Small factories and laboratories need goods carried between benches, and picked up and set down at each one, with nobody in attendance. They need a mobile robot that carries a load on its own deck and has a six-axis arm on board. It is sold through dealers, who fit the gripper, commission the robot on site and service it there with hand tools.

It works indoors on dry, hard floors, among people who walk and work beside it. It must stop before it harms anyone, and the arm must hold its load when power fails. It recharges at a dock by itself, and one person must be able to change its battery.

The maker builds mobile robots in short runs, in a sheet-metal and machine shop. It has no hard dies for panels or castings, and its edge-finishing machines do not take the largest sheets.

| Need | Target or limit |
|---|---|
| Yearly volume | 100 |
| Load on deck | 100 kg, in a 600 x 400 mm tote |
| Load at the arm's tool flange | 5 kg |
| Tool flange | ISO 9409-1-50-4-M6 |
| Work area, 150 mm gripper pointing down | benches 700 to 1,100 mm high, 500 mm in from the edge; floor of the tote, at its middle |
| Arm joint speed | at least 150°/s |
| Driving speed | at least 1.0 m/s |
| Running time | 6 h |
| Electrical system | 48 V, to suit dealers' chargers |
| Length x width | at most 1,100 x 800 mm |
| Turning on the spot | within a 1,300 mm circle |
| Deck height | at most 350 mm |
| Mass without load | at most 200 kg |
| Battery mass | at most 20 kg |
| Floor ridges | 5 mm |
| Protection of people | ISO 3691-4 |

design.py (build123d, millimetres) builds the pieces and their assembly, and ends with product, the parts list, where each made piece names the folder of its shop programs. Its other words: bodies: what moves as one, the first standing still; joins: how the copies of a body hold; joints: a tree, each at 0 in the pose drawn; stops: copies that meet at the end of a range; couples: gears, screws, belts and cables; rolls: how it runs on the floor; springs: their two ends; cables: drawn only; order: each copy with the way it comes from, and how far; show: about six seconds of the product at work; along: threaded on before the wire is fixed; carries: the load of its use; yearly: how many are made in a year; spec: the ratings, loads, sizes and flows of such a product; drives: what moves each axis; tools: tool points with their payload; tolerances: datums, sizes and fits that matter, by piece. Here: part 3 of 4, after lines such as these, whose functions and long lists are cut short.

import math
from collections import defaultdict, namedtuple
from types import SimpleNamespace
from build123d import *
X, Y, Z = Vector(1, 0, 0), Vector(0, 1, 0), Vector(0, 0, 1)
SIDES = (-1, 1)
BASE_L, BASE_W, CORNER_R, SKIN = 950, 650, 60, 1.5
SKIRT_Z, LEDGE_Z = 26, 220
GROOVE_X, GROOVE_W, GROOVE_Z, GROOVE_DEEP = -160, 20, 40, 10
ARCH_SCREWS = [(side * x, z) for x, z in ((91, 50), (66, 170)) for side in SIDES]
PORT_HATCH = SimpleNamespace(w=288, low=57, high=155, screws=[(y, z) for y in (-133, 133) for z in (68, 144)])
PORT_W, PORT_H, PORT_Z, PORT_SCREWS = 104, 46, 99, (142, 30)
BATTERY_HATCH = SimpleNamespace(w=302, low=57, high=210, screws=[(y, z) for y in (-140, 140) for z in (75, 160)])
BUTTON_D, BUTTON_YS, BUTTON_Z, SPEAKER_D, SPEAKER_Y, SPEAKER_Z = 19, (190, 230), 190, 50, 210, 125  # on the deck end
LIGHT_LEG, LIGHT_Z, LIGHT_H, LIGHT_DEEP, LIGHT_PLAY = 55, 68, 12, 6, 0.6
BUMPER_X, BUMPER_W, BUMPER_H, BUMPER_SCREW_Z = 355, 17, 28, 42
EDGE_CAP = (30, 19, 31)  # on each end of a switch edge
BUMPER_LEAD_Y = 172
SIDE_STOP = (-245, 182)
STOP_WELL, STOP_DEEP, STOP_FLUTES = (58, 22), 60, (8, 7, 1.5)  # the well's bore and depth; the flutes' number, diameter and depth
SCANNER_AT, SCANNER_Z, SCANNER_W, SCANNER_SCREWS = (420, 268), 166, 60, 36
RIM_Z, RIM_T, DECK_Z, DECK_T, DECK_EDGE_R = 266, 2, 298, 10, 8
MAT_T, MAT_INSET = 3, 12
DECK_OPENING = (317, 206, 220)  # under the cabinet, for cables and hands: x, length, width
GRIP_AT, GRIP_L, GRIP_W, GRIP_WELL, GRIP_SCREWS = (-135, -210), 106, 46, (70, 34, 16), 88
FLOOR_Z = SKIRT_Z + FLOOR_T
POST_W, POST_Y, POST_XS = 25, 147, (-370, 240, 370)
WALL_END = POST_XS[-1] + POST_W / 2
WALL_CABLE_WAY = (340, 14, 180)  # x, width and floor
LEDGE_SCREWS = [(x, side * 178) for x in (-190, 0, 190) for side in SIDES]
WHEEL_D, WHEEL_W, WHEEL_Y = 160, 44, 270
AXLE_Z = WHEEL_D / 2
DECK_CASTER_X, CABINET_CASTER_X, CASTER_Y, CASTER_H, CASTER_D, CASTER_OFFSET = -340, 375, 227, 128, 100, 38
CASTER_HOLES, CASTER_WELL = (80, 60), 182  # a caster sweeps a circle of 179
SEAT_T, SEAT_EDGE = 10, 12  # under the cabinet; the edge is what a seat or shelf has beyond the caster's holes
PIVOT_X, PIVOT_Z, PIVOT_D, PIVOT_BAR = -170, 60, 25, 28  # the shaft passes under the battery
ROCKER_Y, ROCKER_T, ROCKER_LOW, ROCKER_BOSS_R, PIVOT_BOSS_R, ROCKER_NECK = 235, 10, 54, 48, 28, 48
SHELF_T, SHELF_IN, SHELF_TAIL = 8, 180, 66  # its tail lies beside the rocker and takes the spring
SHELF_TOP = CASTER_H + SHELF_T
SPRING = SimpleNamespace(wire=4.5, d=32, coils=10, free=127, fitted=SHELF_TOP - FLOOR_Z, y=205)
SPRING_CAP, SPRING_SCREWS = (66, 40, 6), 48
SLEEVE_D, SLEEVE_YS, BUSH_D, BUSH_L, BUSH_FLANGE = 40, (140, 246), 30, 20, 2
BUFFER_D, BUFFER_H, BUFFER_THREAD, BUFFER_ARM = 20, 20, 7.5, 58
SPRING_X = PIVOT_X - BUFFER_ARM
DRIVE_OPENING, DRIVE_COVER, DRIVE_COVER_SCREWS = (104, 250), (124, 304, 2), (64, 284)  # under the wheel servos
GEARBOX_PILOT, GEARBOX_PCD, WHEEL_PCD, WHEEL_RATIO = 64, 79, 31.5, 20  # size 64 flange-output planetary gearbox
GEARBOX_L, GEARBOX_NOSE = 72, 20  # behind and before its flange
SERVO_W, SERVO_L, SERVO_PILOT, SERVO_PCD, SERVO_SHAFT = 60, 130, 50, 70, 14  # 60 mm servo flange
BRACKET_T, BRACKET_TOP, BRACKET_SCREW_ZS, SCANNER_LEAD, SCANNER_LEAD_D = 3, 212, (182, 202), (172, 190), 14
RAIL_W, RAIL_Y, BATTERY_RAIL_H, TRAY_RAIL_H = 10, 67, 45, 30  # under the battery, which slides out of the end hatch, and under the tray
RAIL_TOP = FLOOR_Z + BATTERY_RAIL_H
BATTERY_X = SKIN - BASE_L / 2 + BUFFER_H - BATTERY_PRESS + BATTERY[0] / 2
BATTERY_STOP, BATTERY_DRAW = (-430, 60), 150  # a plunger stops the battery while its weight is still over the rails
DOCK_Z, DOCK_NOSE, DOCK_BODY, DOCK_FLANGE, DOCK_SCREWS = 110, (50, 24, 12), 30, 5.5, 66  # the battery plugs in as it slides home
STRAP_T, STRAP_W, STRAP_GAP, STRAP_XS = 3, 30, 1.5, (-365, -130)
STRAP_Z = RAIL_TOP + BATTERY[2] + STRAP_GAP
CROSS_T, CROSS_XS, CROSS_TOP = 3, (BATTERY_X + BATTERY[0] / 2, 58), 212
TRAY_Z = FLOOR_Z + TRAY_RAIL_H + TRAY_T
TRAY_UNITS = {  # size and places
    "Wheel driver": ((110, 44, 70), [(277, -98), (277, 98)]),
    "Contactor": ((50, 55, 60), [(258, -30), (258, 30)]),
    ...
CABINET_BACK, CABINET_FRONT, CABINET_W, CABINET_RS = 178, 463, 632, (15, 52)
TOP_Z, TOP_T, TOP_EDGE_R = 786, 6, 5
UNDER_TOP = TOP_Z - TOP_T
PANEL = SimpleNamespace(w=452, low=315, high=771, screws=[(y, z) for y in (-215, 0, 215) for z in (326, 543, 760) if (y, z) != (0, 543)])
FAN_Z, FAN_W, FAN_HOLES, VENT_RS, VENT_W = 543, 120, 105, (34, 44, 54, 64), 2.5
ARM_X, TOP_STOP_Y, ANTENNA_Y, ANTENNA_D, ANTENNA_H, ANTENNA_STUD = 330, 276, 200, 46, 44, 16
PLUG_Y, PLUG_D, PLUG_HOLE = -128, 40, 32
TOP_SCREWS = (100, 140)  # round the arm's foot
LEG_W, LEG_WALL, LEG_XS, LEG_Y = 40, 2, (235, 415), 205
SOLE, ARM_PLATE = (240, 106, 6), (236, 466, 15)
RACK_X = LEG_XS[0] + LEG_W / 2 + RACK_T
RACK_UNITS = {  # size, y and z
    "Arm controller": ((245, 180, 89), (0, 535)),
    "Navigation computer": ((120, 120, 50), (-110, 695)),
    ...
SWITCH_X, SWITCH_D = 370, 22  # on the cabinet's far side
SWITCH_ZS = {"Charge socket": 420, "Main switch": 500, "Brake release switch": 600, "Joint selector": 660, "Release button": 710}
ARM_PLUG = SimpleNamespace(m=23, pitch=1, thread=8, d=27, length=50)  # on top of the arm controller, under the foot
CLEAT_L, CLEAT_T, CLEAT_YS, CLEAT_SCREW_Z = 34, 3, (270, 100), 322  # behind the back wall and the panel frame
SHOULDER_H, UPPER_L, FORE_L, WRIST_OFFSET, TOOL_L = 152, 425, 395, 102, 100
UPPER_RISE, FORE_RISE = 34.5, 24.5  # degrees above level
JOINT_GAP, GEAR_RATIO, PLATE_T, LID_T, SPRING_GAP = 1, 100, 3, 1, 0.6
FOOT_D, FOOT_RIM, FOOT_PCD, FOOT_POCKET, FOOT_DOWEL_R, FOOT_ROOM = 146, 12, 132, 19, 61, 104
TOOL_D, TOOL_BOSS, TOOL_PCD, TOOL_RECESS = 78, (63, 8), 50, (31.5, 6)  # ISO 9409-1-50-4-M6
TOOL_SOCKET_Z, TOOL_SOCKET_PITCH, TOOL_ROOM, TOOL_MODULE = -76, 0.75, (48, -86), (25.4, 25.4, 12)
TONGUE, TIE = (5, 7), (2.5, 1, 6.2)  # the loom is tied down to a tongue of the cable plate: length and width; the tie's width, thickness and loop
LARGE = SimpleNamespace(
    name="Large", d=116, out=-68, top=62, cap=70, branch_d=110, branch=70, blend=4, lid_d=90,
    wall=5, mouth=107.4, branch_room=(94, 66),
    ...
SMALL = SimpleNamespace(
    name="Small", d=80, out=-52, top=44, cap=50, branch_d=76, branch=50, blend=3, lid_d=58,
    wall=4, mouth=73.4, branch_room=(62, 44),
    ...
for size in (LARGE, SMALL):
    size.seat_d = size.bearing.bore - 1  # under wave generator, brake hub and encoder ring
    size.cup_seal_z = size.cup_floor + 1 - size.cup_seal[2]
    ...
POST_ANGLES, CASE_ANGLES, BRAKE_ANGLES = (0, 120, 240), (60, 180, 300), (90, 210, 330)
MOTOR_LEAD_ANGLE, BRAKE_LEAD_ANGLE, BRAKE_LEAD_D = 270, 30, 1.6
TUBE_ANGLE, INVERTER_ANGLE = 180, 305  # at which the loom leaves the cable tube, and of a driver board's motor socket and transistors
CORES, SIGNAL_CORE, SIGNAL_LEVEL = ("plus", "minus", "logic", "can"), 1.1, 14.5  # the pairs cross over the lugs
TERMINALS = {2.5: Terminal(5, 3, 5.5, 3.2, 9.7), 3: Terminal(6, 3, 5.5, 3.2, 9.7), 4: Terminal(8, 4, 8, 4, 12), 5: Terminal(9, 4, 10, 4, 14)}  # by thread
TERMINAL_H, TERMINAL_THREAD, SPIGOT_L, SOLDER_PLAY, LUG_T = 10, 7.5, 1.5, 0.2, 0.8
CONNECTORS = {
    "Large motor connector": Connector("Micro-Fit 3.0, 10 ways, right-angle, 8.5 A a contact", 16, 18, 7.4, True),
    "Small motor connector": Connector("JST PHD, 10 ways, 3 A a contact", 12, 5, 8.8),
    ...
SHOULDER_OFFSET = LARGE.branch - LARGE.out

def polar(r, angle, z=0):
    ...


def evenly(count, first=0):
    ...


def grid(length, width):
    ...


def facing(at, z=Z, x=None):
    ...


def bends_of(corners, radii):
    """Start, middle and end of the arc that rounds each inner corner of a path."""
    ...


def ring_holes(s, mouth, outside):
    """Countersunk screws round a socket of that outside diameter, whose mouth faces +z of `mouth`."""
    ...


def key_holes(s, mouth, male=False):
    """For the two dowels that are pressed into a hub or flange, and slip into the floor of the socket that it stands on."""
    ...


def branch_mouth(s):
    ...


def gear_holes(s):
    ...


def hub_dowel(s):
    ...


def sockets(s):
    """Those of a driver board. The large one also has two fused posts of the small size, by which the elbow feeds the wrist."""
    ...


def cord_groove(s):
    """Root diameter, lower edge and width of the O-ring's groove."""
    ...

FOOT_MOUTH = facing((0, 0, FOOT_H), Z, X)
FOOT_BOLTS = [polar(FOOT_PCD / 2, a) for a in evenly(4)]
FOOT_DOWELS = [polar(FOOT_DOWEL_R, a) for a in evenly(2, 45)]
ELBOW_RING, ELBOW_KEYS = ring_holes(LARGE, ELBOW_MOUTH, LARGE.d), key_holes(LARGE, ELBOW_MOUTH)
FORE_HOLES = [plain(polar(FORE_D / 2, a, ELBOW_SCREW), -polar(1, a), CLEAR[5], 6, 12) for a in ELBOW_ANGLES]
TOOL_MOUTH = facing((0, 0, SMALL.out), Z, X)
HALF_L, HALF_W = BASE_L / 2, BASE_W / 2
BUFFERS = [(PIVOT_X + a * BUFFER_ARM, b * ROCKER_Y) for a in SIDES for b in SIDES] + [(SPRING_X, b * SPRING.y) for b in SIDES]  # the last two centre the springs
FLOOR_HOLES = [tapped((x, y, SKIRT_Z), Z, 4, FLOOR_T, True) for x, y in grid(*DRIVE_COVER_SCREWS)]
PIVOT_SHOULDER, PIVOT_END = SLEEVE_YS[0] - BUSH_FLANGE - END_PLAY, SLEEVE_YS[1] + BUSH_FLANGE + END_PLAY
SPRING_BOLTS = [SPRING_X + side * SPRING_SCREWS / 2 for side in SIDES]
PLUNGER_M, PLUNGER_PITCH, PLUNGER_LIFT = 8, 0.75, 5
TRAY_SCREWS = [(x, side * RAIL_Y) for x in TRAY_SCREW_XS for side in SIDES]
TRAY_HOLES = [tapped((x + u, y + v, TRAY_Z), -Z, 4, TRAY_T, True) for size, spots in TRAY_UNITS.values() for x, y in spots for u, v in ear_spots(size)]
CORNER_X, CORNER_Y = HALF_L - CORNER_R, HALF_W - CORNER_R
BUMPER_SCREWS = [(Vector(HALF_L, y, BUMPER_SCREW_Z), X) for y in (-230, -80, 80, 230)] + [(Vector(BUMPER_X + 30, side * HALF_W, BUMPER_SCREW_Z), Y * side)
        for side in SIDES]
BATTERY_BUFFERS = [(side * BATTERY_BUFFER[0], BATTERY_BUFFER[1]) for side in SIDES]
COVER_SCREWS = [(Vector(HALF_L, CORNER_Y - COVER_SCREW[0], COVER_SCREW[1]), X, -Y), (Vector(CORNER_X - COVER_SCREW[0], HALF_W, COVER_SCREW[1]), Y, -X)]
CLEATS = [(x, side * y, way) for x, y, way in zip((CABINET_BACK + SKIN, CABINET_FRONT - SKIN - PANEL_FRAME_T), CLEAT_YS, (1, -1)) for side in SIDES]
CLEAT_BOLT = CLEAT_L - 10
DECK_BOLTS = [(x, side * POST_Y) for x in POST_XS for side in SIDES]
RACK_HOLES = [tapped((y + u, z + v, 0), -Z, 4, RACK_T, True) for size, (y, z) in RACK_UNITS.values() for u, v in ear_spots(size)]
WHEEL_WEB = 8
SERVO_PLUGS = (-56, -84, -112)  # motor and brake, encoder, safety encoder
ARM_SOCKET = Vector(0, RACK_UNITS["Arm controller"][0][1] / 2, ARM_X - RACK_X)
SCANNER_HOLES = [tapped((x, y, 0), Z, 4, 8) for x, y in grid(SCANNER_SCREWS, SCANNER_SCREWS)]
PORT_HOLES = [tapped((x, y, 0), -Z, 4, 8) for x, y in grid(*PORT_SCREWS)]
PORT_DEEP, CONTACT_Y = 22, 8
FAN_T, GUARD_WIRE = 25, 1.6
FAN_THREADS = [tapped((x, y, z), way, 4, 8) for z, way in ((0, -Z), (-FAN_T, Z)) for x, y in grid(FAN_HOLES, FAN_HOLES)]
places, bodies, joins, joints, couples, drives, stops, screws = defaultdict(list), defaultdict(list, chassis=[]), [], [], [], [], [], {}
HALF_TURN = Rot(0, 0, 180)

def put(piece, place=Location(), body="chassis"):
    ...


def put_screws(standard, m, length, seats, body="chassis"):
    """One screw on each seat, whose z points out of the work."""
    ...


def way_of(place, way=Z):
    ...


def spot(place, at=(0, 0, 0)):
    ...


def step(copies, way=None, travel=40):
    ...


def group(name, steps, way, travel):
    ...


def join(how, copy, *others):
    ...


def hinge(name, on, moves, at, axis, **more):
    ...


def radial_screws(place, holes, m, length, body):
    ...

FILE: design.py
def run(body, corners, d, place=Location()):
    """Points and directions along a cable that is bent round the corners."""
    corners = [spot(place, c) for c in corners]
    ways = [(b - a).normalized() for a, b in zip(corners, corners[1:])]
    points = [[body, corners[0], ways[0]]]
    for arc, before, after in zip(bends_of(corners, [3.04 * d] * len(corners)), ways, ways[1:]):
        points += [[body, at, way] for at, way in zip(arc, (before, (before + after).normalized(), after))]
    points.append([body, corners[-1], ways[-1]])
    return [p for p, last in zip(points, [None, *points]) if last is None or (p[1] - last[1]).length > 0.6]


def cable(d, *runs, finish="black rubber"):
    return {"d": d, "finish": finish, "through": [p for r in runs for p in r]}


def turned_over(side, t):
    """A plate over a left caster serves on the right with its other face up."""
    return Location() if side > 0 else Pos(0, 0, 2 * CASTER_H + t) * Rot(180, 0, 0)


# The chassis weldment
floor = put("Floor plate")
walls = [put("Frame wall", turn) for turn in (Location(), HALF_TURN)]
cross_walls = [put("Cross wall", facing((x, 0, 0), X, Y)) for x in CROSS_XS]
scanner_posts = [(side * POST_XS[-1], side * POST_Y) for side in SIDES]
post_names = {at: "Scanner post" if at in scanner_posts else "Cabinet post" if at[0] == POST_XS[1] else "Deck post" for at in DECK_BOLTS}
posts = {at: put(name, Pos(at) * Rot(0, 0, 180 * (at[0] < 0))) for at, name in post_names.items()}
pivot = put("Pivot shaft", facing((PIVOT_X, 0, PIVOT_Z), Y))
rails = [put(name, Pos(0, side * RAIL_Y, FLOOR_Z + h / 2)) for name, h in (("Battery rail", BATTERY_RAIL_H), ("Tray rail", TRAY_RAIL_H)) for side in SIDES]
straps, hoop = [put("Battery strap", Pos(x, 0, STRAP_Z)) for x in STRAP_XS], put("Battery hoop", Pos(BATTERY_STOP[0], 0))
caster_seats = [put("Caster seat", turned_over(side, SEAT_T)) for side in (1, -1)]
long_posts = [posts[POST_XS[1], side * POST_Y] for side in SIDES]
join("weld", floor, *walls, *cross_walls, *long_posts, *rails, hoop)  # MIG fillets
for wall, seat, side in zip(walls, caster_seats, (1, -1)):
    # The pivot shaft is welded inside the bay, clear of its journals.
    join("weld", wall, pivot, *cross_walls, *straps, seat, *(posts[x, side * POST_Y] for x in POST_XS))
    join("weld", seat, *(posts[x, side * POST_Y] for x in POST_XS[1:]))
dock = facing((CROSS_XS[0] + CROSS_T, 0, DOCK_Z), X, Y)
order = [step(floor), step(rails, Z, 20), step(walls, Z, 200), step(cross_walls, Z, 200), step(straps, Z, 60), step(hoop, Z, 170),
         step(caster_seats, Z, 100), step(list(posts.values()), Z, 270), step(pivot, Y, 400), step([put("Rubber buffer", Pos(x, y, FLOOR_Z)) for x, y in BUFFERS], Z, 12),
         step(put_screws("ISO7380", 6, 10, [facing((x, y, SKIRT_Z), -Z) for x, y in BUFFERS]), -Z, 15), step(put("Battery socket", dock), X, 20),
         step(put_screws("ISO7380", 4, 8, [dock * Pos(side * DOCK_SCREWS / 2, 0, DOCK_FLANGE) for side in SIDES]), X, 12)]
rolling, wheel_steps, springs = [], [], []


def caster(name, x, y, body):
    """A swivel caster screwed up under its seat."""
    at, axle = Pos(x, y), Vector(x - CASTER_OFFSET, y, CASTER_D / 2)
    parts = [put("Caster plate", at, body), put("Caster fork", at, f"{name} fork"), put("Caster wheel", facing(axle, Y), f"{name} wheel")]
    hinge(f"{name} swivel", body, f"{name} fork", (x, y, CASTER_H), Z)
    hinge(f"{name} wheel", f"{name} fork", f"{name} wheel", axle, Y)
    rolling.append([f"{name} wheel", parts[2]])
    return [step(parts, -Z, 90), step(put_screws("ISO4762", 8, 12, [facing((x + u, y + v, CASTER_H - 4), -Z) for u, v in grid(*CASTER_HOLES)], body), -Z, 100)]


# Each side: a rocker with the wheel drive and a deck-end caster. Its pivot lies behind the robot's centre of mass in every pose of the arm.
ROCK = round(math.degrees((ROCKER_LOW - FLOOR_Z - BUFFER_H) / (BUFFER_ARM + BUFFER_D / 2)), 1)
servo_places = {}
for side, hand in ((-1, "right"), (1, "left")):
    body, out = f"{hand} rocker", Y * side
    arm = put("Rocker arm", facing((0, side * ROCKER_Y + ROCKER_T / 2, 0), -Y, X), body)
    sleeve = put("Rocker sleeve", facing((PIVOT_X, side * SLEEVE_YS[0], PIVOT_Z), out), body)
    shelf = put("Caster shelf", turned_over(side, SHELF_T), body)
    bushes = [put("Rocker bush", facing((PIVOT_X, side * y, PIVOT_Z), way), body) for y, way in zip(SLEEVE_YS, (out, -out))]
    join("weld", arm, sleeve, shelf)
    join("press", sleeve, *bushes)
    seat = facing((0, side * (ROCKER_Y - ROCKER_T / 2), AXLE_Z), out, X * -side)
    servo_places[hand] = flange = seat * Pos(0, 0, -GEARBOX_L)
    gearbox = [put("Gearbox case", seat, body), put("Gearbox input", seat, f"{hand} servo rotor"), put("Gearbox output", seat, f"{hand} wheel")]
    servo = [put("Wheel servo", flange, body), put("Servo rotor", flange, f"{hand} servo rotor")]
    wheel = put("Drive wheel", seat * Pos(0, 0, GEARBOX_NOSE), f"{hand} wheel")
    order += group(body, [
        step(arm), step(sleeve, -out, 30), step(shelf, -out, 50), step(bushes[0], -out, 25), step(bushes[1], out, 25), step(gearbox, -out, 30),
        step(put_screws("ISO4762", 4, 12, [seat * facing(polar(GEARBOX_PCD / 2, a, -4), -Z) for a in evenly(8, 22.5)], body), -out, 15), step(servo, -out, 40),
        step(put_screws("ISO4762", 5, 16, [flange * facing(polar(SERVO_PCD / 2, a, -8), -Z) for a in evenly(4, 45)], body), -out, 20)], out, 320)
    end, foot = facing((PIVOT_X, side * PIVOT_END, PIVOT_Z), out), Vector(SPRING_X, side * SPRING.y, FLOOR_Z)
    spring = put("Rocker spring", Pos(foot))
    springs.append({"copy": spring, "from": ["chassis", foot], "to": [body, foot + Z * SPRING.fitted]})
    order += [step(put("Pivot washer", end), out, 10), step(put_screws("ISO4762", 10, 20, [end * Pos(0, 0, 3)]), out, 25),
              step(spring, Z, 130), step(put("Spring cap", Pos(foot + Z * SPRING.fitted), body), Z, 30),
              step(put_screws("ISO4762", 6, 30, [Pos(x, foot.Y, SHELF_TOP + SPRING_CAP[2]) for x in SPRING_BOLTS], body), Z, 40)]
    wheel_steps += [{"put": [wheel], "path": [out * 9, Z * -150]},
                    step(put_screws("ISO4762", 5, 16, [seat * Pos(polar(WHEEL_PCD / 2, a, GEARBOX_NOSE + WHEEL_WEB)) for a in evenly(6)], f"{hand} wheel"), out, 65)]
    hinge(body, "chassis", body, (PIVOT_X, side * ROCKER_Y, PIVOT_Z), Y, range=[-ROCK, ROCK], holds_by="load")
    stops += [{"joint": body, "at": way * ROCK, "between": [arm, f"Rubber buffer-{BUFFERS.index((PIVOT_X + way * BUFFER_ARM, side * ROCKER_Y)) + 1}"]}
              for way in SIDES]
    hinge(f"{hand} wheel", body, f"{hand} wheel", (0, side * WHEEL_Y, AXLE_Z), Y)
    hinge(f"{hand} servo rotor", body, f"{hand} servo rotor", spot(flange), Y)
    couples.append({"follows": f"{hand} servo rotor", "drive": f"{hand} wheel", "ratio": WHEEL_RATIO, "between": gearbox[1:], "unit": True})
    drives.append({"joint": f"{hand} wheel", "by": servo, "rated": 24, "peak": 40, "speed": 900, "brake": True})  # 1.27 N m at 3,000 rpm through 20:1; 1.26 m/s
    rolling.append([f"{hand} wheel", wheel])
    order += caster(f"{hand} deck caster", DECK_CASTER_X, side * CASTER_Y, body) + caster(f"{hand} cabinet caster", CABINET_CASTER_X, side * CASTER_Y, "chassis")

order += [step(put("Drive cover"), -Z, 20), step(put_screws("ISO7380", 4, 6, [facing(h.at - Z * DRIVE_COVER[2], -Z) for h in FLOOR_HOLES]), -Z, 12)]

# The power units are wired on their tray on the bench
order += group("electronics", [
    step(put("Electronics tray")), step([put(name, Pos(x, y, TRAY_Z)) for name, (_, spots) in TRAY_UNITS.items() for x, y in spots], Z, 20),
    step(put_screws("ISO7380", 4, 8, [Pos(h.at + Z * 2) for h in TRAY_HOLES]), Z, 12)], Z, 240)
order += [step(put_screws("ISO4762", 5, 12, [Pos(x, y, TRAY_Z) for x, y in TRAY_SCREWS]), Z, 15)]

# The battery slides home onto its socket, and its stop is screwed in over it
stop_place = Pos(*BATTERY_STOP, STRAP_Z + STRAP_T)
battery_stop = [put("Battery stop", stop_place), put("Battery stop pin", stop_place, "battery stop pin")]
joints.append({"name": "battery stop", "type": "slide", "on": "chassis", "moves": "battery stop pin", "at": spot(stop_place), "axis": Z, "range": [0, PLUNGER_LIFT]})
stops += [{"joint": "battery stop", "at": lift, "between": battery_stop} for lift in (0, PLUNGER_LIFT)]
order += [step(put("Battery", Pos(BATTERY_X, 0, RAIL_TOP)), -X, 420), step(battery_stop, Z, 15)]

# Scanners
for k, turn in enumerate((Location(), HALF_TURN)):
    at = turn * Pos(*SCANNER_AT, SCANNER_Z)
    bracket, lead_grommet = put("Scanner bracket", turn), put("Scanner grommet", turn * facing((WALL_END + BRACKET_T, *SCANNER_LEAD), X))
    join("snap", bracket, lead_grommet)
    order += group(f"scanner {k + 1}", [step(bracket), step(lead_grommet, way_of(turn, X), 10), step([put("Scanner body", at), put("Scanner window", at)], Z, 60),
                                        step(put_screws("ISO7380", 4, 8, [at * facing(h.at - Z * BRACKET_T, -Z) for h in SCANNER_HOLES]), -Z, 12)],
                                        way_of(turn, X), 60)
    order += [step(put_screws("ISO4762", 5, 12, [turn * facing((WALL_END + BRACKET_T, POST_Y, z), X) for z in BRACKET_SCREW_ZS]), way_of(turn, X), 15)]

# The body shell is welded and fitted out on the bench, then lowered over the chassis
ledge = put("Slot ledge")
skirts = {"cabinet": put("Cabinet end skirt"), "deck": put("Deck end skirt", HALF_TURN)}
grooves = [put("Groove channel", Pos(GROOVE_X, side * (HALF_W - SKIN)) * Rot(0, 0, 180 * (side < 0))) for side in SIDES]
slot_walls = [put("Slot wall", turn) for turn in (Location(), HALF_TURN)]
join("weld", ledge, *skirts.values(), *slot_walls)  # TIG stitches, ground flush
for groove in grooves:
    join("weld", groove, *skirts.values())
shell_steps = [step(ledge), *(step(s, -Z, 30) for s in skirts.values()), step(grooves, -Z, 200), step(slot_walls, Z, 20)]
hatch_steps = []

def tabs(sheet, seats, steps):
    """Nut plates behind a sheet; a seat's z points out and its x toward the edge that carries the plate."""
    for seat in seats:
        tab = put("Hatch tab", seat * Pos(0, 0, -SKIN))
        join("weld", sheet, tab)  # TIG tacks
        steps.append(step(tab, -way_of(seat), 8))
    return [step(copy, way_of(seat), 10) for copy, seat in zip(put_screws("ISO7380", 4, 6, seats), seats)]


def hatch_seats(place, hatch):
    return [place * facing((u, v, 0), Z, X * math.copysign(1, u) if u else Y * math.copysign(1, v - (hatch.low + hatch.high) / 2)) for u, v in hatch.screws]


def panel_part(names, place, nut, t):
    """A part put through a panel of thickness t, and its nut."""
    return [step([put(name, place) for name in names], way_of(place), 70), step(put(nut, place * facing(Z * -t, -Z)), -way_of(place), 62 if "Stop" in nut else 38)]


port_place, rear_place = facing((HALF_L, 0, 0), X, Y), facing((-HALF_L, 0, 0), -X, -Y)
port = port_place * Pos(0, PORT_Z, -SKIN)
charger = [put("Charging block", port), *(put("Charging contact", port * Pos(0, side * CONTACT_Y, -8)) for side in SIDES)]
join("press", *charger)  # the contacts come pressed into their block
hatch_steps += group("port hatch", [
    step(charger), step(put("Port hatch", port_place), X, 20),
    step(put_screws("ISO7380", 4, 8, [port * Pos(h.at + Z * SKIN) for h in PORT_HOLES]), X, 12)], X, 50) + tabs(skirts["cabinet"],
            hatch_seats(port_place, PORT_HATCH), shell_steps)
buffer_seats = [rear_place * Pos(at) for at in BATTERY_BUFFERS]
hatch_steps += group("battery hatch", [
    step(put("Battery hatch", rear_place)), step([put("Rubber buffer", seat * facing(Z * -SKIN, -Z)) for seat in buffer_seats], X, 10),
    step(put_screws("ISO7380", 6, 8, buffer_seats), -X, 12)], -X, 50) + tabs(skirts["deck"], hatch_seats(rear_place, BATTERY_HATCH), shell_steps)
speaker = put("Speaker", rear_place * Pos(-SPEAKER_Y, SPEAKER_Z, -SKIN))
join("glue", skirts["deck"], speaker)
fittings = [step(speaker, X, 20), *(s for y in BUTTON_YS for s in panel_part(["Push button"], rear_place * Pos(-y, BUTTON_Z), "Button nut", SKIN))]
for turn, end in ((Location(), "cabinet"), (HALF_TURN, "deck")):
    side_place = turn * Pos(0, -HALF_W)
    hatch_steps += [step(put("Wheel hatch", side_place), way_of(turn, -Y), 20)]
    hatch_steps += tabs(skirts["cabinet"], [side_place * facing((x, 0, z), -Y, X * math.copysign(1, x)) for x, z in ARCH_SCREWS], shell_steps)
    hatch_steps += [step(put("Scanner cover", turn), way_of(turn, X + Y).normalized(), 40)]
    hatch_steps += tabs(skirts[end], [turn * facing(at, way, toward) for at, way, toward in COVER_SCREWS], shell_steps)
for turn, end in ((Location(), "cabinet"), (HALF_TURN, "deck")):
    for side in SIDES:
        corner = turn * Pos(CORNER_X, side * CORNER_Y, LIGHT_Z) * Rot(0, 0, -90 * (side < 0))
        lens, strip = put("Light lens", corner), put("LED strip", corner)
        join("glue", lens, skirts[end], strip)
        shell_steps += group(lens.lower(), [step(lens), step(strip, Z, 15)], way_of(corner, X + Y).normalized(), 60)
    seats = [turn * facing(at - way * SKIN, -way) for at, way in BUMPER_SCREWS]
    edge = put("Switch edge", turn)
    edge_caps = [put("Edge cap", turn * Pos(BUMPER_X - EDGE_CAP[0] / 2, side * HALF_W, SKIRT_Z) * Rot(0, 0, 180 * (side < 0))) for side in SIDES]
    join("glue", edge, *edge_caps)
    shell_steps += group(edge.lower(), [step(edge), step(edge_caps, -way_of(turn, X), 10)], way_of(turn, X), 170)
    shell_steps += [step(copy, way_of(seat), 12) for copy, seat in zip(put_screws("ISO7380", 4, 8, seats), seats)]
for side in SIDES:
    shell_steps += panel_part(["Side stop collar", "Side stop head"], facing((SIDE_STOP[0], side * HALF_W, SIDE_STOP[1]), Y * side, X), "Stop nut", SKIN)
order += group("body shell", shell_steps + fittings, Z, 280) + [step(put_screws("ISO7380", 4, 6, [Pos(x, y, LEDGE_Z) for x, y in LEDGE_SCREWS]), Z, 12)]

order += wheel_steps + hatch_steps  # the wheels go in from below, as they are changed

# Deck
deck, rims, mat = put("Deck plate"), [put("Deck rim", turn) for turn in (Location(), HALF_TURN)], put("Deck mat")
join("weld", deck, *rims)
join("weld", *rims)
join("glue", deck, mat)
order += group("deck", [step(deck), *(step(rim, -Z, 30) for rim in rims)], Z, 40)
order += [step(put_screws("ISO10642", 10, 30, [Pos(x, y, DECK_Z) for x, y in DECK_BOLTS[:2]]), Z, 35), step(mat, Z, 10),
          step(put("Deck grip", Pos(*GRIP_AT, DECK_Z)), Z, 25),
          step(put_screws("ISO10642", 4, 12, [Pos(GRIP_AT[0] + side * GRIP_SCREWS / 2, GRIP_AT[1], DECK_Z + MAT_T) for side in SIDES]), Z, 15)]
cleat_places = [Pos(x, y, DECK_Z) * Rot(0, 0, 90 * way) for x, y, way in CLEATS]
order += [step([put("Shell cleat", place) for place in cleat_places], Z, 10),
          step(put_screws("ISO4762", 5, 12, [place * Pos(0, -CLEAT_BOLT, CLEAT_T) for place in cleat_places]), Z, 20)]

# Cabinet: a frame that carries the arm down to the posts, and a hood over it
soles = [put("Frame sole", Pos(0, 0, DECK_Z)), put("Frame sole", Pos(0, 0, DECK_Z + SOLE[2]) * Rot(180, 0, 0))]
legs = [put("Frame leg", Pos(x, side * LEG_Y)) for side in (1, -1) for x in LEG_XS]
arm_plate, rack_place = put("Arm plate"), facing((RACK_X, 0, 0), X, Y)
rack = put("Controller rack", rack_place)
join("weld", soles[0], *legs[:2])
join("weld", soles[1], *legs[2:])
join("weld", arm_plate, *legs)
join("weld", rack, *legs[::2])
foot_dowels = [put("Foot dowel", Pos(at + Vector(ARM_X, 0, UNDER_TOP - 10))) for at in FOOT_DOWELS]
join("press", arm_plate, *foot_dowels)
order += group("cabinet frame", [step(arm_plate), step(legs, -Z, 20), step(soles, -Z, 20), step(rack, X, 20), step(foot_dowels, Z, 20)], Z, 30)
order += [step(put_screws("ISO4762", 10, 35, [Pos(x, y, DECK_Z + SOLE[2]) for x, y in DECK_BOLTS[2:]]), Z, 40),
          step([put(name, rack_place * Pos(at)) for name, (_, at) in RACK_UNITS.items()], X, 30),
          step(put_screws("ISO7380", 4, 6, [rack_place * Pos(h.at + Z * 2) for h in RACK_HOLES]), X, 12)]
hood, top = put("Cabinet shell"), put("Cabinet top")
join("weld", hood, top)
hood_steps = [step(hood), step(top, Z, 20)]
panel_place = facing((CABINET_FRONT, 0, 0), X, Y)
panel_frame = put("Panel frame", panel_place * Pos(0, 0, -SKIN))
join("weld", hood, panel_frame)
hood_steps += [step(panel_frame, -Z, 490)]
for side in SIDES:
    hood_steps += panel_part(["Top stop collar", "Top stop head"], facing((ARM_X, side * TOP_STOP_Y, TOP_Z), Z, X), "Stop nut", TOP_T)
    hood_steps += panel_part(["Antenna"], Pos(ARM_X, side * ANTENNA_Y, TOP_Z), "Antenna nut", TOP_T)
switch_places = {name: facing((SWITCH_X, CABINET_W / 2, z), Y, X) for name, z in SWITCH_ZS.items()}
hood_steps += [step(put("Main switch", switch_places["Main switch"]), -Y, 30), step(put("Switch nut", switch_places["Main switch"]), Y, 25)]
for name, nut in (("Charge socket", "Switch nut"), ("Brake release switch", "Button nut"), ("Joint selector", "Button nut"), ("Release button", "Button nut")):
    hood_steps += panel_part([name], switch_places[name], nut, SKIN)
plug = put("Blanking plug", Pos(ARM_X, PLUG_Y, TOP_Z))
join("snap", top, plug)
fan_place = panel_place * Pos(0, FAN_Z, -SKIN)
order += group("hood", hood_steps + [step(plug, Z, 15)], Z, 510)
order += [step(put_screws("ISO7380", 4, 6, [facing((CABINET_BACK, side * CLEAT_YS[0], CLEAT_SCREW_Z), -X) for side in SIDES]), -X, 10),
          step(put_screws("ISO10642", 4, 12, [panel_place * Pos(side * CLEAT_YS[1], CLEAT_SCREW_Z, -SKIN - 0.2) for side in SIDES]), X, 15),
          step(put_screws("ISO7380", 6, 16, [Pos(ARM_X + x, y, TOP_Z) for x, y in grid(*TOP_SCREWS)]), Z, 20)]
# The service panel goes on last, once the arm is plugged in
panel_steps = [step(put("Arm plug", rack_place * Pos(RACK_UNITS["Arm controller"][1]) * facing(ARM_SOCKET, Y)), Z, 12)]
panel_steps += group("service panel", [step(put("Service panel", panel_place)), step(put("Fan", fan_place), -X, 20),
                                       step(put_screws("ISO7380", 4, 8, [fan_place * Pos(h.at + Z * SKIN) for h in FAN_THREADS[:4]]), X, 12),
                                       step(put("Fan guard", fan_place * Pos(0, 0, -FAN_T - GUARD_WIRE)), -X, 10),
                                       step(put_screws("ISO7380", 4, 8, [fan_place * facing(h.at - Z * GUARD_WIRE, -Z) for h in FAN_THREADS[4:]]), -X, 12)], X, 50)
panel_steps += [step(put_screws("ISO7380", 4, 6, [panel_place * Pos(at) for at in PANEL.screws]), X, 10)]

# ---- The arm's axes
UPPER_WAY, FORE_WAY = X.rotate(Axis.Y, -UPPER_RISE), -X.rotate(Axis.Y, FORE_RISE)
SHOULDER = Vector(ARM_X, 0, TOP_Z + SHOULDER_H)
ELBOW = SHOULDER + UPPER_WAY * UPPER_L
WRIST = ELBOW + FORE_WAY * FORE_L
ELBOW_PLACE = facing(ELBOW, Y, FORE_WAY.cross(Y))
LEAN, FOLD, DIP = 90 - UPPER_RISE, 180 - UPPER_RISE - FORE_RISE, 90 + FORE_RISE  # J2, J3 and J4 away from the stretched, upright arm
Axle = namedtuple("Axle", "name size centre cap branch clock carrier output axis range")  # carrier: the body with the housing
# The ranges are the arm's own; the controller's keep-out zones hold it clear of cabinet and deck.
AXLES = [
    Axle("J1", LARGE, SHOULDER, Z, -Y, X, "shoulder", "chassis", Z, [-175, 175]),
    Axle("J2", LARGE, SHOULDER - Y * SHOULDER_OFFSET, -Y, UPPER_WAY, Z, "upper arm", "shoulder", Y, [-175 - LEAN, 175 - LEAN]),
    Axle("J3", LARGE, ELBOW - Y * SHOULDER_OFFSET, -Y, -UPPER_WAY, FORE_WAY.cross(Y), "upper arm", "forearm", Y, [FOLD - 160, FOLD + 160]),
    Axle("J4", SMALL, WRIST, Y, -FORE_WAY, Z, "forearm", "wrist 1", Y, [DIP - 175, DIP + 175]),
    Axle("J5", SMALL, WRIST - Y * WRIST_OFFSET, Z, Y, Y, "wrist 1", "wrist 2", Z, [-175, 175]),
    Axle("J6", SMALL, WRIST - (Y + Z) * WRIST_OFFSET, Y, Z, -X, "wrist 2", "flange", Y, [-175, 175]),
]
# Rated and peak N m. The motors give 1.6 and 0.25 N m at 3,000 rpm (0.14 N m/A), and twice that for seconds; the gears pass 80% of it.
# The size 25 gear bears 140 N m as a mean torque and 204 as a repeated peak. J2 holds 5 kg at full reach with 114 N m, and its brake holds 200.
RATINGS = {"Large": (125, 180), "Small": (10, 28)}


def housing_place(axle):
    return facing(axle.centre, axle.cap, axle.branch.cross(axle.cap))


def output_place(axle):
    return facing(axle.centre, axle.cap, axle.clock)


def key_dowels(s, mouth, male, body):
    """The two dowels in the end of a hub or link flange."""
    dowels = [put(f"{s.name} dowel", mouth * Pos(h.at - Z * s.dowel), body) for h in key_holes(s, Location(), True)]
    join("press", male, *dowels)
    return step(dowels, -way_of(mouth), 10)


def outlets(axle):
    """The ways by which looms leave a joint's board, and the cores of each. The tool module needs no motor bus."""
    return {"wrist" if axle.name == "J3" else "tube": CORES[1:] if axle.name == "J6" else CORES, "branch": CORES}


def lane_of(s, way, core):
    """A core's diameter, how far it lies beside and behind the loom's middle, and the level at which it crosses the board."""
    size, side = SMALL if way == "wrist" else s, 1 if core in ("plus", "logic") else -1
    if core in size.poles:
        return size.power_core, side * (size.power_core / 2 + 0.05), 0, s.board_top + TERMINAL_H + TERMINALS[size.poles[core]].barrel / 2 + 0.1
    return SIGNAL_CORE, side * (SIGNAL_CORE / 2 + 0.05), (size.power_core + SIGNAL_CORE) / 2 + 0.1, s.board_top + SIGNAL_LEVEL


def last_bend(s, way, core):
    """Where a pole of the motor bus turns toward its post: at the board's edge, or just beyond the cable plate's tongue."""
    beside = lane_of(s, way, core)[1]
    return Vector(beside, s.loom_r) if way == "branch" else Vector(-s.saddle_d / 2 - TONGUE[0] - 4, beside)


def lug_steps(axle):
    s, steps = axle.size, []
    for way, cores in outlets(axle).items():
        for core in (core for core in cores if core in s.poles):
            _, at, _, m = sockets(s)[f"{way} {core}"]
            seat = housing_place(axle) * facing(at + Z * (s.board_top + TERMINAL_H), Z, last_bend(s, way, core) - at)
            steps += [step(put(f"Ring lug M{m}", seat, axle.carrier), axle.cap, 8), step(put_screws("ISO7380", m, 6, [seat * Pos(0, 0, LUG_T)], axle.carrier), axle.cap, 10)]
    return steps


closing = []  # the caps go on last, once every loom is connected


def build_joint(axle):
    """Places one joint's copies, and gives the steps that build it on the bench. Its encoders are zeroed there, in a jig that takes the hub's dowels and the branch."""
    s, at, turning, up, rotor = axle.size, housing_place(axle), output_place(axle), axle.cap, f"{axle.name} rotor"
    fixed = lambda piece, z=0: put(f"{s.name} {piece}", at * Pos(0, 0, z), axle.carrier)
    spinning = lambda piece, z=0: put(f"{s.name} {piece}", at * Pos(0, 0, z), rotor)
    driven = lambda piece, z=0, way=Z: put(f"{s.name} {piece}", turning * facing(Z * z, way, X), axle.output)
    round_of = lambda pcd, angles, z, way=Z, place=at: [place * facing(polar(pcd / 2, a, z), way) for a in angles]
    standoffs = lambda k, z: step([put(f"Standoff M3x{s.posts[k]}", seat, axle.carrier) for seat in round_of(s.case_pcd, POST_ANGLES, z)], up, 10)

    shaft, magnets, case, stator, shield = spinning("rotor shaft"), spinning("magnet ring"), fixed("motor case"), fixed("stator"), fixed("motor shield")
    seats, tube_seat = (s.journals[0] - s.bearing.width, s.journals[1]), s.tube_top - s.tube_bearing.width
    bearings = [[spinning("inner ring", z), fixed("outer ring", z)] for z in seats]
    gear, wave = [fixed("circular spline"), driven("flexspline")], spinning("wave generator")
    cup_seal = driven("cup seal", s.cup_seal_z)
    shield_seal = put(f"{s.name} shield seal", at * facing(Z * (s.gear_back - 1.5 + s.shield_seal[2]), -Z), axle.carrier)
    brake, brake_hub, motor_ring = [fixed("brake"), spinning("brake disc")], spinning("brake hub"), spinning("motor encoder ring")
    output_hub, tube, bushes = driven("hub"), driven("cable tube"), [driven("cable bush", s.out - s.hub_t, -Z), driven("cable bush", s.tube_top)]
    encoder, tube_bearing = [driven("output encoder ring"), fixed("output encoder head")], [driven("tube inner ring", tube_seat), fixed("tube outer ring", tube_seat)]
    pin = put(f"{s.name} diamond pin", turning * Pos(hub_dowel(s) - Z * s.dowel) * Rot(0, 0, s.ring_angles[0]), axle.output)  # its lands lie along the bolt circle
    driver, plate, cap, cover = fixed("driver board", s.board_z), fixed("cable plate", s.plate_z), fixed("cap"), fixed("screw cover", s.cap - LID_T)
    connectors = [put(piece, at * Pos(where + Z * s.board_top) * Rot(0, 0, angle), axle.carrier) for piece, where, angle, _ in sockets(s).values()]
    tie = put("Cable tie", at * Rot(0, 0, TUBE_ANGLE) * Pos(s.saddle_d / 2 + 0.55, 0, s.plate_z), axle.carrier)
    join("press", shaft, bearings[0][0], bearings[1][0], wave, brake_hub)
    join("press", output_hub, pin)
    join("solder", driver, *connectors)
    join("tie", plate, tie)
    for pair in ((gear[1], cup_seal), (shield, shield_seal), (tube, tube_bearing[0])):
        join("press", *pair)
    for bonded in ((shaft, magnets, motor_ring), (case, stator), (shield, bearings[0][1]), (tube, output_hub, encoder[0], *bushes), (plate, encoder[1]), (cap, cover)):
        join("glue", *bonded)  # retaining compound; the screw cover sticks on with tape, and peels off

    # Every press fit on the shaft is made while its other end stands on the table, so that no bearing carries the force.
    spindle = [step(shaft), step(magnets, up, 60), step(bearings[0], -up, 45), *group(f"{axle.name} shield", [step(shield), step(shield_seal, -up, 10)], -up, 45),
               step(wave, -up, 30), step(bearings[1], up, 35)]
    motor = [step(case), step(stator, -up, 40), step(fixed("wave spring", seats[1] + s.bearing.width), -up, 50), *group(f"{axle.name} shaft", spindle, -up, 70),
             step(brake_hub, up, 20), *group(f"{axle.name} gear", [step(gear), step(cup_seal, up, 30)], -up, 35),
             step(put_screws("ISO4762", s.case_m, s.case_l, round_of(s.case_pcd, CASE_ANGLES, s.case[1]), axle.carrier), up, 65),
             step(brake, up, 25), step(put_screws("ISO4762", s.brake_m, s.brake_l, round_of(s.brake_pcd, BRAKE_ANGLES, s.brake_top), axle.carrier), up, 25),
             step(motor_ring, up, 10), standoffs(0, s.case[1])]
    steps = [step(fixed("housing")), *group(f"{axle.name} motor", motor, -up, 125),
             step(put_screws("ISO4762", s.gear_m, s.gear_l, [at * facing(h.at - Z * s.gear_flange_t, -Z) for h in gear_holes(s)], axle.carrier), -up, 35),
             *group(f"{axle.name} hub", [step(output_hub), step(pin, up, 10), key_dowels(s, turning * Pos(0, 0, s.out), output_hub, axle.output),
                                         step(tube, up, 25), step(bushes[0], -up, 10)], -up, 145),
             step(put_screws("ISO4762", s.hub_m, s.hub_l, round_of(s.hub_pcd, s.bolt_angles, s.out - s.hub_t + s.hub_m + 0.5, -Z, turning), axle.output), -up, 30),
             *group(f"{axle.name} board", [step(driver), step(connectors, up, 10)], up, 30), standoffs(1, s.board_top), step(encoder, up, 25),
             step(tube_bearing, up, 10), step(bushes[1], up, 10), step(plate, up, 15), standoffs(2, s.tube_top)]
    closing.extend([*lug_steps(axle), {"put": [tie], "in_place": "tied"},
                    *group(f"{axle.name} cap", [step(cap), step(fixed("cap seal", cord_groove(s)[1] + 1), -up, 10)], up, 20),
                    step(put_screws("ISO10642", 3, s.cap_l, round_of(s.case_pcd, POST_ANGLES, s.cap - LID_T), axle.carrier), up, 12), step(cover, up, 10)])

    riding = axle.name in ("J1", "J2")  # these housings ride on their own outputs
    on, moves = (axle.output, axle.carrier) if riding else (axle.carrier, axle.output)
    hinge(axle.name, on, moves, axle.centre + up * s.out, axle.axis, range=axle.range)
    hinge(rotor, axle.carrier, rotor, axle.centre, axle.axis)
    couples.append({"follows": rotor, "drive": axle.name, "ratio": GEAR_RATIO if riding else -GEAR_RATIO, "between": [wave, gear[1]], "unit": True})
    drives.append({"joint": axle.name, "by": [stator, magnets], "rated": RATINGS[s.name][0], "peak": RATINGS[s.name][1], "speed": 180, "brake": True})
    return steps


def add_joint(axle, way):
    return group(axle.name, build_joint(axle), way, 30)


def branch_screws(axle):
    s = axle.size
    return radial_screws(housing_place(axle), ring_holes(s, branch_mouth(s), s.branch_d), s.ring_m, s.ring_l, axle.carrier)


J1, J2, J3, J4, J5, J6 = AXLES
foot_place, forearm_place, tool_place = Pos(ARM_X, 0, TOP_Z), facing(ELBOW + FORE_WAY * LARGE.branch, FORE_WAY, FORE_WAY.cross(Y)), output_place(J6)
order += [step(put("Arm foot", foot_place), Z, 20), step(put_screws("ISO4762", 8, 30, [foot_place * Pos(at + Z * FOOT_RIM) for at in FOOT_BOLTS]), Z, 90)]
order += add_joint(J1, Z) + radial_screws(foot_place, ring_holes(LARGE, FOOT_MOUTH, LARGE.d), LARGE.ring_m, LARGE.ring_l, "chassis")
order += add_joint(J2, -Y) + branch_screws(J1)
upper_tube = put("Upper arm tube", facing(J2.centre + UPPER_WAY * (LARGE.branch + sum(LARGE.collar)), UPPER_WAY), "upper arm")
upper_mouths, fore_mouth = [housing_place(axle) * branch_mouth(LARGE) for axle in (J2, J3)], housing_place(J4) * branch_mouth(SMALL)
upper_flanges = [put("Upper arm flange", mouth, "upper arm") for mouth in upper_mouths]
join("weld", upper_tube, *upper_flanges)  # TIG, dressed flush
order += group("upper link", [step(upper_tube), step(upper_flanges[0], -UPPER_WAY, 20), step(upper_flanges[1], UPPER_WAY, 20),
                              *(key_dowels(LARGE, mouth, flange, "upper arm") for mouth, flange in zip(upper_mouths, upper_flanges))], UPPER_WAY, 25) + branch_screws(J2)
order += add_joint(J3, UPPER_WAY) + branch_screws(J3)
order += [step(put("Elbow", ELBOW_PLACE, "forearm"), Y, 25)] + radial_screws(ELBOW_PLACE, ELBOW_RING, LARGE.ring_m, LARGE.ring_l, "forearm")
fore_tube, fore_flange = put("Forearm tube", forearm_place, "forearm"), put("Forearm flange", fore_mouth, "forearm")
join("weld", fore_tube, fore_flange)
order += group("fore link", [step(fore_tube), step(fore_flange, FORE_WAY, 20), key_dowels(SMALL, fore_mouth, fore_flange, "forearm")], FORE_WAY, 25)
order += radial_screws(forearm_place, FORE_HOLES, 5, 12, "forearm")
order += add_joint(J4, FORE_WAY) + branch_screws(J4) + add_joint(J5, -Y) + branch_screws(J5) + add_joint(J6, -Z) + branch_screws(J6)
tool_flange, tool_module = put("Tool flange", tool_place, "flange"), put("Tool module", tool_place * Pos(0, 0, TOOL_ROOM[1]), "flange")
join("glue", tool_flange, tool_module)
order += group("tool end", [step(tool_flange), step(put("Tool socket", tool_place * facing((TOOL_D / 2, 0, TOOL_SOCKET_Z), X), "flange"), -X, 20),
                            step(tool_module, Y, 40)], -Y, 20)
order += radial_screws(tool_place, ring_holes(SMALL, TOOL_MOUTH, TOOL_D), SMALL.ring_m, SMALL.ring_l, "flange") + closing + panel_steps


# ---- Cables

POWER, SIGNAL, SAFETY = "#c0281e plastic", "grey plastic", "yellow plastic"
LOOM_CORES, MOTOR_CORES = dict(zip(CORES, (POWER, "black plastic", SAFETY, SIGNAL))), ("#2050c0 plastic", "#6a4020 plastic", "white plastic")


def plug_in(s, socket, start, d, lane=Vector(), crest=None):
    """Corners from the top of an upright over the board, down, and into a plug. lane: how far this core lies beside the middle one."""
    piece, at, angle, _ = sockets(s)[socket]
    plug, out, crest = CONNECTORS[piece], polar(1, angle), Z * (crest or s.crest)
    if not plug.flat:
        return [start + lane + crest, at + lane + crest, at + lane + Z * (s.board_top + plug.height)]
    back_of_plug, level = at - out * plug.depth + lane - out * lane.dot(out), Z * (s.board_top + plug.height / 2)
    drop = at - out * (plug.depth + 4.2 * d) + lane
    return [start + lane + crest, drop + crest, drop + level, back_of_plug + level]


def to_end(s, way, core, start):
    """Corners from the top of a loom's upright to the core's lug or plug."""
    d, _, _, level = lane_of(s, way, core)
    if core not in s.poles:
        return plug_in(s, f"{'branch' if way == 'branch' else 'tube'} {core}", start, d, crest=level)
    (_, at, _, m), bend = sockets(s)[f"{way} {core}"], last_bend(s, way, core)
    return [corner + Z * level for corner in (*([] if way == "branch" else [start]), bend, at + (bend - at).normalized() * TERMINALS[m].reach)]


def through_tube(axle, core, way="tube"):
    """A core from the mouth of the output hub, up the cable tube and through the tie to the board."""
    s, at = axle.size, housing_place(axle)
    d, beside, behind, _ = lane_of(s, way, core)
    lane = Vector(behind, beside)
    return (run(axle.output, [lane + Z * (s.out - s.hub_t + 4), lane + Z * s.case[0]], d, at)
            + run(axle.carrier, [lane + Z * s.board_z, *to_end(s, way, core, lane)], d, at))


def through_branch(axle, core):
    """A core from the board, down beside the motor and out of the branch."""
    s = axle.size
    d, beside, behind, _ = lane_of(s, "branch", core)
    upright = Vector(beside, s.loom_r + behind)
    corners = [Vector(beside, s.loom_r + 4 * s.power_core, behind), upright + Z * behind, *to_end(s, "branch", core, upright)]
    return run(axle.carrier, corners[::-1], d, housing_place(axle))


def back(points):
    return [[body, at, -way] for body, at, way in points[::-1]]


def looms(core):
    """One core of the seven looms from the arm controller to the tool module."""
    (large, beside, behind, _), (small, *lane, _) = (lane_of(s, "tube", core) for s in (LARGE, SMALL))
    foot, tool = spot(housing_place(J1), (behind, beside, -SHOULDER.Z)), Vector(lane[::-1])
    half_turn = [["upper arm", spot(housing_place(J2), (0, UPPER_L / 2, 3 * (behind + beside))), UPPER_WAY]]
    loom = lambda d, *runs: cable(d, *runs, finish=LOOM_CORES[core])
    bend = [corner + X * (2 * CORES.index(core) - 3) for corner in (Z * -40, Vector(), Y * 100)]
    found = [loom(large, run("chassis", [foot + Z * (CONTROLLER_HIGH + ARM_PLUG.length), foot + Z * TOP_Z], large), through_tube(J1, core)),
             loom(large, through_branch(J1, core), through_tube(J2, core)[1:]),
             loom(large, through_branch(J2, core), half_turn, back(through_branch(J3, core))),
             loom(small, back(through_tube(J3, core, "wrist")), run("forearm", bend, 12, ELBOW_PLACE), back(through_branch(J4, core))),
             loom(small, back(through_tube(J4, core)[1:]), back(through_branch(J5, core))),
             loom(small, back(through_tube(J5, core)[1:]), back(through_branch(J6, core)))]
    into_module = run("flange", [tool + Z * (SMALL.out - SMALL.hub_t), tool + Z * (TOOL_ROOM[1] + TOOL_MODULE[2])], small, tool_place)
    return found + ([loom(small, back(through_tube(J6, core)[1:]), into_module)] if core in outlets(J6)["tube"] else [])


def joint_leads(axle):
    """Motor and brake leads come up through the board's notches to their plugs."""
    s, knee = axle.size, axle.size.case[1] + 4 * axle.size.core
    lead = lambda d, corners, finish: cable(d, run(axle.carrier, corners, d, housing_place(axle)), finish=finish)
    phases = [lead(s.core, [*(polar(r, MOTOR_LEAD_ANGLE, z) + X * s.core * k for r, z in ((s.lead_r, s.stator[1]), (s.lead_r, knee), (s.loom_r, knee))),
                            *plug_in(s, "motor", polar(s.loom_r, MOTOR_LEAD_ANGLE), s.core, X * s.core * k)], MOTOR_CORES[k + 1]) for k in (-1, 0, 1)]
    head = [Vector(0, -s.saddle_d / 2 - out, s.plate_z - 3) for out in (0, 3.1)]
    return [*phases, lead(BRAKE_LEAD_D, [*(polar(r, BRAKE_LEAD_ANGLE, s.brake_top - 4) for r in (s.brake_d / 2, s.loom_r)),
                                         *plug_in(s, "brake", polar(s.loom_r, BRAKE_LEAD_ANGLE), BRAKE_LEAD_D)], POWER),
            lead(1, [*head, *plug_in(s, "encoder", Y * head[1].Y, 1, crest=s.board_top + 10)], "white plastic")]


def wire(d, start, end, *moves, finish="black rubber"):
    """A cable led square to the axes: each move is an axis and where to stop on it, or an axis alone, to stop level with the end."""
    corners = [Vector(start)]
    for move in moves:
        axis, to = move if isinstance(move, tuple) else (move, Vector(end).dot(move))
        corners.append(corners[-1] + axis * (to - corners[-1].dot(axis)))
    return cable(d, run("chassis", corners, d), finish=finish)


def terminal(unit, du, dv, k=0):
    """On the top of a unit of the tray, or on the front of one of the rack."""
    if unit in RACK_UNITS:
        size, (y, z) = RACK_UNITS[unit]
        return Vector(RACK_X + size[2], y + du, z + dv)
    size, spots = TRAY_UNITS[unit]
    return Vector(spots[k][0] + du, spots[k][1] + dv, TRAY_Z + size[2])


def link(d, start, end, level, finish="black rubber", axis=Z):
    """An arch between two terminals that face along the axis."""
    start, end = Vector(start), Vector(end)
    return cable(d, run("chassis", [start, *(at + axis * (level - at.dot(axis)) for at in (start, end)), end], d), finish=finish)


def riser(d, start, end, axis, level, finish="black rubber", knees=(230, 280)):
    """From the tray up through the deck's opening, to a terminal that faces along the axis; it crosses over between the two knees."""
    turn = end + axis * (level - end.dot(axis))
    shaft = Vector(turn.X, max(min(turn.Y, DECK_OPENING[2] / 2 - 10), 10 - DECK_OPENING[2] / 2))
    corners = [start, Vector(start.X, start.Y, knees[0]), shaft + Z * knees[1], shaft + Z * turn.Z, end]
    return cable(d, run("chassis", corners, d), finish=finish)


def servo_plug(hand, k):
    return spot(servo_places[hand], (0, SERVO_W / 2 + 12, SERVO_PLUGS[k]))


def onto_rocker(hand, lead):
    lead["through"][-1][0] = f"{hand} rocker"
    return lead


def side_cables(k, side, hand):
    """What one terminal block serves. Leads to the deck end are tied along the frame wall, over the caster's seat and inside the rocker."""
    block_at = lambda du, dv: terminal("Terminal block", du, side * dv, k)
    driver_at = lambda du, dv: terminal("Wheel driver", du, side * dv, k)
    lane = lambda y, z: ((Z, z), (Y, side * y))
    light_x, scanner = HALF_L - LIGHT_DEEP - 0.5, (side * SCANNER_AT[0], side * (SCANNER_AT[1] - SCANNER_W / 2), SCANNER_LEAD[1])
    light = lambda end: (end * light_x, side * (CORNER_Y - LIGHT_LEG), LIGHT_Z + LIGHT_H / 2)
    edge, stop = (side * HALF_L, side * BUMPER_LEAD_Y, BUMPER_SCREW_Z), (SIDE_STOP[0] + 16, side * (HALF_W - STOP_DEEP + 15), SIDE_STOP[1])
    scanner_way = (Z, (X, WALL_CABLE_WAY[0]), (Y, SCANNER_LEAD[0])) if side > 0 else (*lane(SCANNER_LEAD[0], 158), (X, -366), Z)
    edge_way = ((Z, 115), (X, 457), Y, Z, X) if side > 0 else (*lane(BUMPER_LEAD_Y, 142), (X, -457), Z, X)
    return [link(4, terminal("Fuse block", -12, side * 22), driver_at(25, -8), 156 + 10 * k, POWER),
            link(4.5, block_at(-28, -4), driver_at(46, 6), 152, SAFETY),
            link(3, block_at(-28, -16), terminal("Contactor", 12, side * 22, k), 182, SAFETY),
            onto_rocker(hand, link(6, driver_at(-25, 6), servo_plug(hand, 0), 176, "orange plastic")),
            onto_rocker(hand, link(4, driver_at(-44, -12), servo_plug(hand, 1), 160, "green plastic")),
            onto_rocker(hand, wire(4, terminal("Safety controller", side * 14, -20), servo_plug(hand, 2), (X, 346), (Z, 188), Y, X, Z, finish=SAFETY)),
            riser(7, block_at(-12, -12), terminal("Safety controller", side * 34, -14), X, 362, SAFETY, (195 + 5 * k, 250)),
            wire(4, block_at(-6, 16), stop, *lane(164, 148), (X, -185), Z, Y, X, finish=SAFETY),
            wire(5, block_at(-24, 12) if side > 0 else block_at(2, 16), scanner, *scanner_way, X, Y, finish=SIGNAL),
            wire(3, block_at(30, 16) if side > 0 else block_at(10, 16), edge, *edge_way, finish=SAFETY),
            wire(3, block_at(30, 4), light(1), (Z, 125), X, (Y, side * 188), Z, Y),
            wire(3, block_at(17, 16), light(-1), *lane(177, 148), X, Z, Y)]


CONTROLLER_HIGH = RACK_UNITS["Arm controller"][1][1] + RACK_UNITS["Arm controller"][0][1] / 2
ROUTER_Y, ROUTER_HIGH = RACK_UNITS["Router"][1][0], RACK_UNITS["Router"][1][1] + RACK_UNITS["Router"][0][1] / 2
dock_at = lambda y: spot(dock, (y, DOCK_NOSE[1] / 2 + 3, DOCK_BODY / 2))
switch_at = lambda name, deep, dx=0, dz=0: spot(switch_places[name], (dx, -dz, -deep))

# Rails. A red 48 V lead is a flat twin, and d is its thickness: 5.5 for 6 mm2, 4.5 for 4 mm2, 4 for 2.5 mm2, 3 for 1.5 mm2.
#   48 V battery bus: 15 cells, 54.75 V at most, 60 A; from the battery socket through pole 1 of the main switch to the breaker block
#     (40 A drives, 25 A charging, 10 A converter, 2 A arm logic).
#   Charging, 20 A: from the contacts through the charge relay, once docked; or from the charge socket, which also wakes a flat battery.
#     Both pass pole 2 of the main switch on their way to the breaker block, so that OFF cuts every source.
#   48 V drive bus: through two contactors in series and the precharge unit to the fuse block: 20 A to each wheel driver (11 A rated, 20 A peak),
#     25 A to the arm controller and 20 A to the brake chopper, which burns all returned energy above 57 V. Base and arm move in turn.
#   48 V motor bus of the arm, held to 25 A by the controller: one 2.5 mm2 core a pole to J1, J2 and J3 (11.4 A rated, 16 A peak in a winding, on two
#     contacts and two 0.75 mm2 cores a phase); from J3 on through a 7 A fuse, on 0.75 mm2 (3 A peak in a winding). It also feeds the joint brakes.
#   48 V logic, 1.2 A, on with the main switch: arm controller, all joint boards and the tool module, so that a stop neither drops the tool's load nor reboots the arm.
#     Its plugs, cores and tracks bear 2.5 A, and each board takes its own share through a 0.5 A fuse.
#   24 V safe, 3 mA: a test-pulsed output of the safety controller, through the arm controller. Without it no joint's brake opens and no gate driver works.
#   24 V, 1.5 A, current-limited: from the tool module to the tool socket.
#   24 V, 10 A: from the converter to computer, safety controller, router and fan, and by the terminal blocks to scanners, lights and the wheel drivers' logic.
# Drivers and inputs
#   Battery: a grey cable takes its CAN and wake lines from the socket to the left terminal block, and so to the computer, which reads charge, cell temperatures
#     and warnings. The robot docks at 30%; at 10% the computer has the battery switch its output off. The power button or the brake release switch wakes it.
#   Wheel servos and their brakes: orange cable from each wheel driver; encoders: green cable. Each driver's yellow cable brings 24 V, CAN, two lines of
#     safe torque off and the brake release. Each servo's safety encoder has a yellow cable of its own to the safety controller, which watches the braking
#     ramp and the standstill by it, and picks the scanners' fields by the speed.
#   Joint motors with their thermistors, brakes (red lead) and output encoders (white flat lead): the driver board under that joint's cap, which also reads
#     the motor's encoder ring, on another bus. Arm controller and tool module end the CAN bus with 120 ohms.
#   All four stop buttons, both switch edges, both scanners and the charge socket's pilot contacts, which its plug bridges: inputs of the safety controller,
#     which also watches each contactor's mirror contact. While the plug is in, the contactors stay open.
#   A stop button, switch edge or scanner: the drives brake under power; after 0.7 s, whatever they report, the safety controller opens both contactors, safe
#     torque off and the safe line. In the arm, the dead motor bus and the open safe line each close the brakes and take the torque away, without the other.
#     A short onto the safe line hides its test pulses from the safety controller and from every board, and the robot does not start again.
#   Brake release switch: feeds both wheel brakes with the drives cut off, so that the robot can be pushed clear.
#   Joint selector (a key) and release button: while the button is held, the safety controller powers the arm. The chosen joint alone opens its brake, once its
#     motor carries the weight, and follows the hand at 5 degrees a second at most. No joint's brake can open while the motor bus is dead.
#   Lights and the charge relay's coil: the converter's switched outputs. Power button, reset button and speaker: the computer.
# An arm loom is a finished, tested lead of six loose cores, which twist freely in the cable tubes: plus, minus, logic with safe, and the CAN pair.
# One core of each pair, and one of each motor phase, is drawn
cables = [
    wire(5.5, dock_at(-8), switch_at("Main switch", 45, -12, 10), (Z, 165), (X, 190), (Z, 250), (Y, 98), X, Z, Y, finish=POWER),
    wire(4, dock_at(14), terminal("Terminal block", -2, -16, 1), (Z, 176), (X, 215), (Y, 58), X, Y, Z, finish=SIGNAL),
    riser(5.5, terminal("Breaker block", -16, 4), switch_at("Main switch", 45, 12, 10), Y, -10, POWER, (160, 205)),
    link(5.5, terminal("Breaker block", -16, -22), terminal("Contactor", 14, -12), 168, POWER),
    link(5.5, terminal("Contactor", -14, 10), terminal("Contactor", -14, -10, 1), 148, POWER),
    link(5.5, terminal("Contactor", 14, 8, 1), terminal("Precharge unit", -4, 10), 146, POWER),
    link(5.5, terminal("Precharge unit", 10, -14), terminal("Fuse block", 10, 20), 126, POWER),
    riser(4.5, terminal("Fuse block", 10, -4), terminal("Arm controller", -60, -70), X, 364, POWER),
    riser(4, terminal("Fuse block", -2, 8), terminal("Brake chopper", -36, -14), X, 330, POWER),
    link(4.5, terminal("Charge relay", -6, 12), (HALF_L - SKIN - PORT_DEEP / 2, 60, PORT_Z + PORT_H / 2 + 5), 150, POWER),
    riser(4.5, terminal("Charge relay", 12, -10), switch_at("Main switch", 45, -2, -14), Y, -30, POWER, (160, 205)),
    link(4.5, switch_at("Charge socket", 36, 4), switch_at("Main switch", 45, -12, -10), 250, POWER, Y),
    riser(4.5, terminal("Breaker block", -16, 30), switch_at("Main switch", 45, 12, -10), Y, 8, POWER, (160, 205)),
    wire(3, terminal("Safety controller", 26, 4), switch_at("Charge socket", 36, -5), X, Z, Y, finish=SAFETY),
    riser(3, terminal("Breaker block", -2, -32), terminal("Converter", 36, -18), X, 310, POWER, (200, 200)),
    riser(3, terminal("Breaker block", -2, -12), terminal("Arm controller", -90, -70), X, 378, POWER, (210, 210)),
    riser(4, terminal("Terminal block", 4, -4), terminal("Converter", 20, -18), X, 335, knees=(192, 192)),
    riser(6, terminal("Terminal block", -22, -4, 1), terminal("Navigation computer", 50, -45), X, 396, SIGNAL, (190, 275)),
    link(5, terminal("Terminal block", 22, 16), terminal("Terminal block", 22, -16, 1), 190, SIGNAL),
    link(3, terminal("Terminal block", 14, -16, 1), terminal("Charge relay", 2, 2), 128),
    riser(3, terminal("Terminal block", 4, -2, 1), switch_at("Brake release switch", 30, 6), Y, 100, SAFETY, (205, 205)),
    *(cable for k, (side, hand) in enumerate(((-1, "right"), (1, "left"))) for cable in side_cables(k, side, hand)),
    *(wire(3, terminal("Terminal block", du, 16, 1), (deep - HALF_L, y, z), (Z, level), (Y, lane), (X, x), Z, Y, X, finish=SIGNAL)
      for du, level, lane, x, deep, y, z in ((2, 156, 170, -410, 30, BUTTON_YS[1], BUTTON_Z), (10, 149, 171, -425, 30, BUTTON_YS[0], BUTTON_Z),
                                             (24, 144, 168, -435, SKIN + 18, SPEAKER_Y, SPEAKER_Z))),
    link(4, terminal("Converter", 36, 4), terminal("Safety controller", -36, 6), 340, axis=X),
    link(4, terminal("Converter", -30, 18), terminal("Navigation computer", -37, -45), 340, axis=X),
    link(3, terminal("Converter", -10, 18), terminal("Router", -50, -22), 410, axis=X),
    wire(3, terminal("Converter", 10, 18), (CABINET_FRONT - SKIN - FAN_T / 2, -FAN_W / 2, FAN_Z), (X, 420), Z, X, Y),
    link(5, terminal("Safety controller", 0, 16), terminal("Arm controller", 0, -70), 366, SAFETY, X),
    link(4, terminal("Safety controller", -20, 16), terminal("Navigation computer", 30, -45), 388, SIGNAL, X),
    link(5, terminal("Navigation computer", 10, -45), terminal("Arm controller", -100, 70), 366, SIGNAL, X),
    link(5, terminal("Navigation computer", 45, 0), terminal("Router", -50, 5), 350, SIGNAL, X),
    wire(3, terminal("Safety controller", 18, 18), switch_at("Joint selector", 30), (X, 390), (Y, 140), Z, (Y, 165), X, Y, finish=SAFETY),
    wire(3, terminal("Safety controller", 12, 6), switch_at("Release button", 30), (X, 402), (Y, 128), Z, (Y, 160), X, Y, finish=SAFETY),
    *(wire(4, terminal("Safety controller", side * 36, 24), (ARM_X, side * TOP_STOP_Y, TOP_Z - STOP_DEEP), (X, 348), (Y, side * 245), (Z, 700), (X, 300), Y, X, Z,
           finish=SAFETY) for side in SIDES),
    *(wire(3, (RACK_X + 16, ROUTER_Y + side * 45, ROUTER_HIGH), (ARM_X, side * ANTENNA_Y, TOP_Z - 16), (Z, 745), (X, 350), Y, X, Z) for side in SIDES),
    cable(3, run("flange", [(x, 0, TOOL_SOCKET_Z) for x in (TOOL_MODULE[0] / 2, TOOL_D / 2 - 12)], 3, tool_place), finish=SIGNAL),
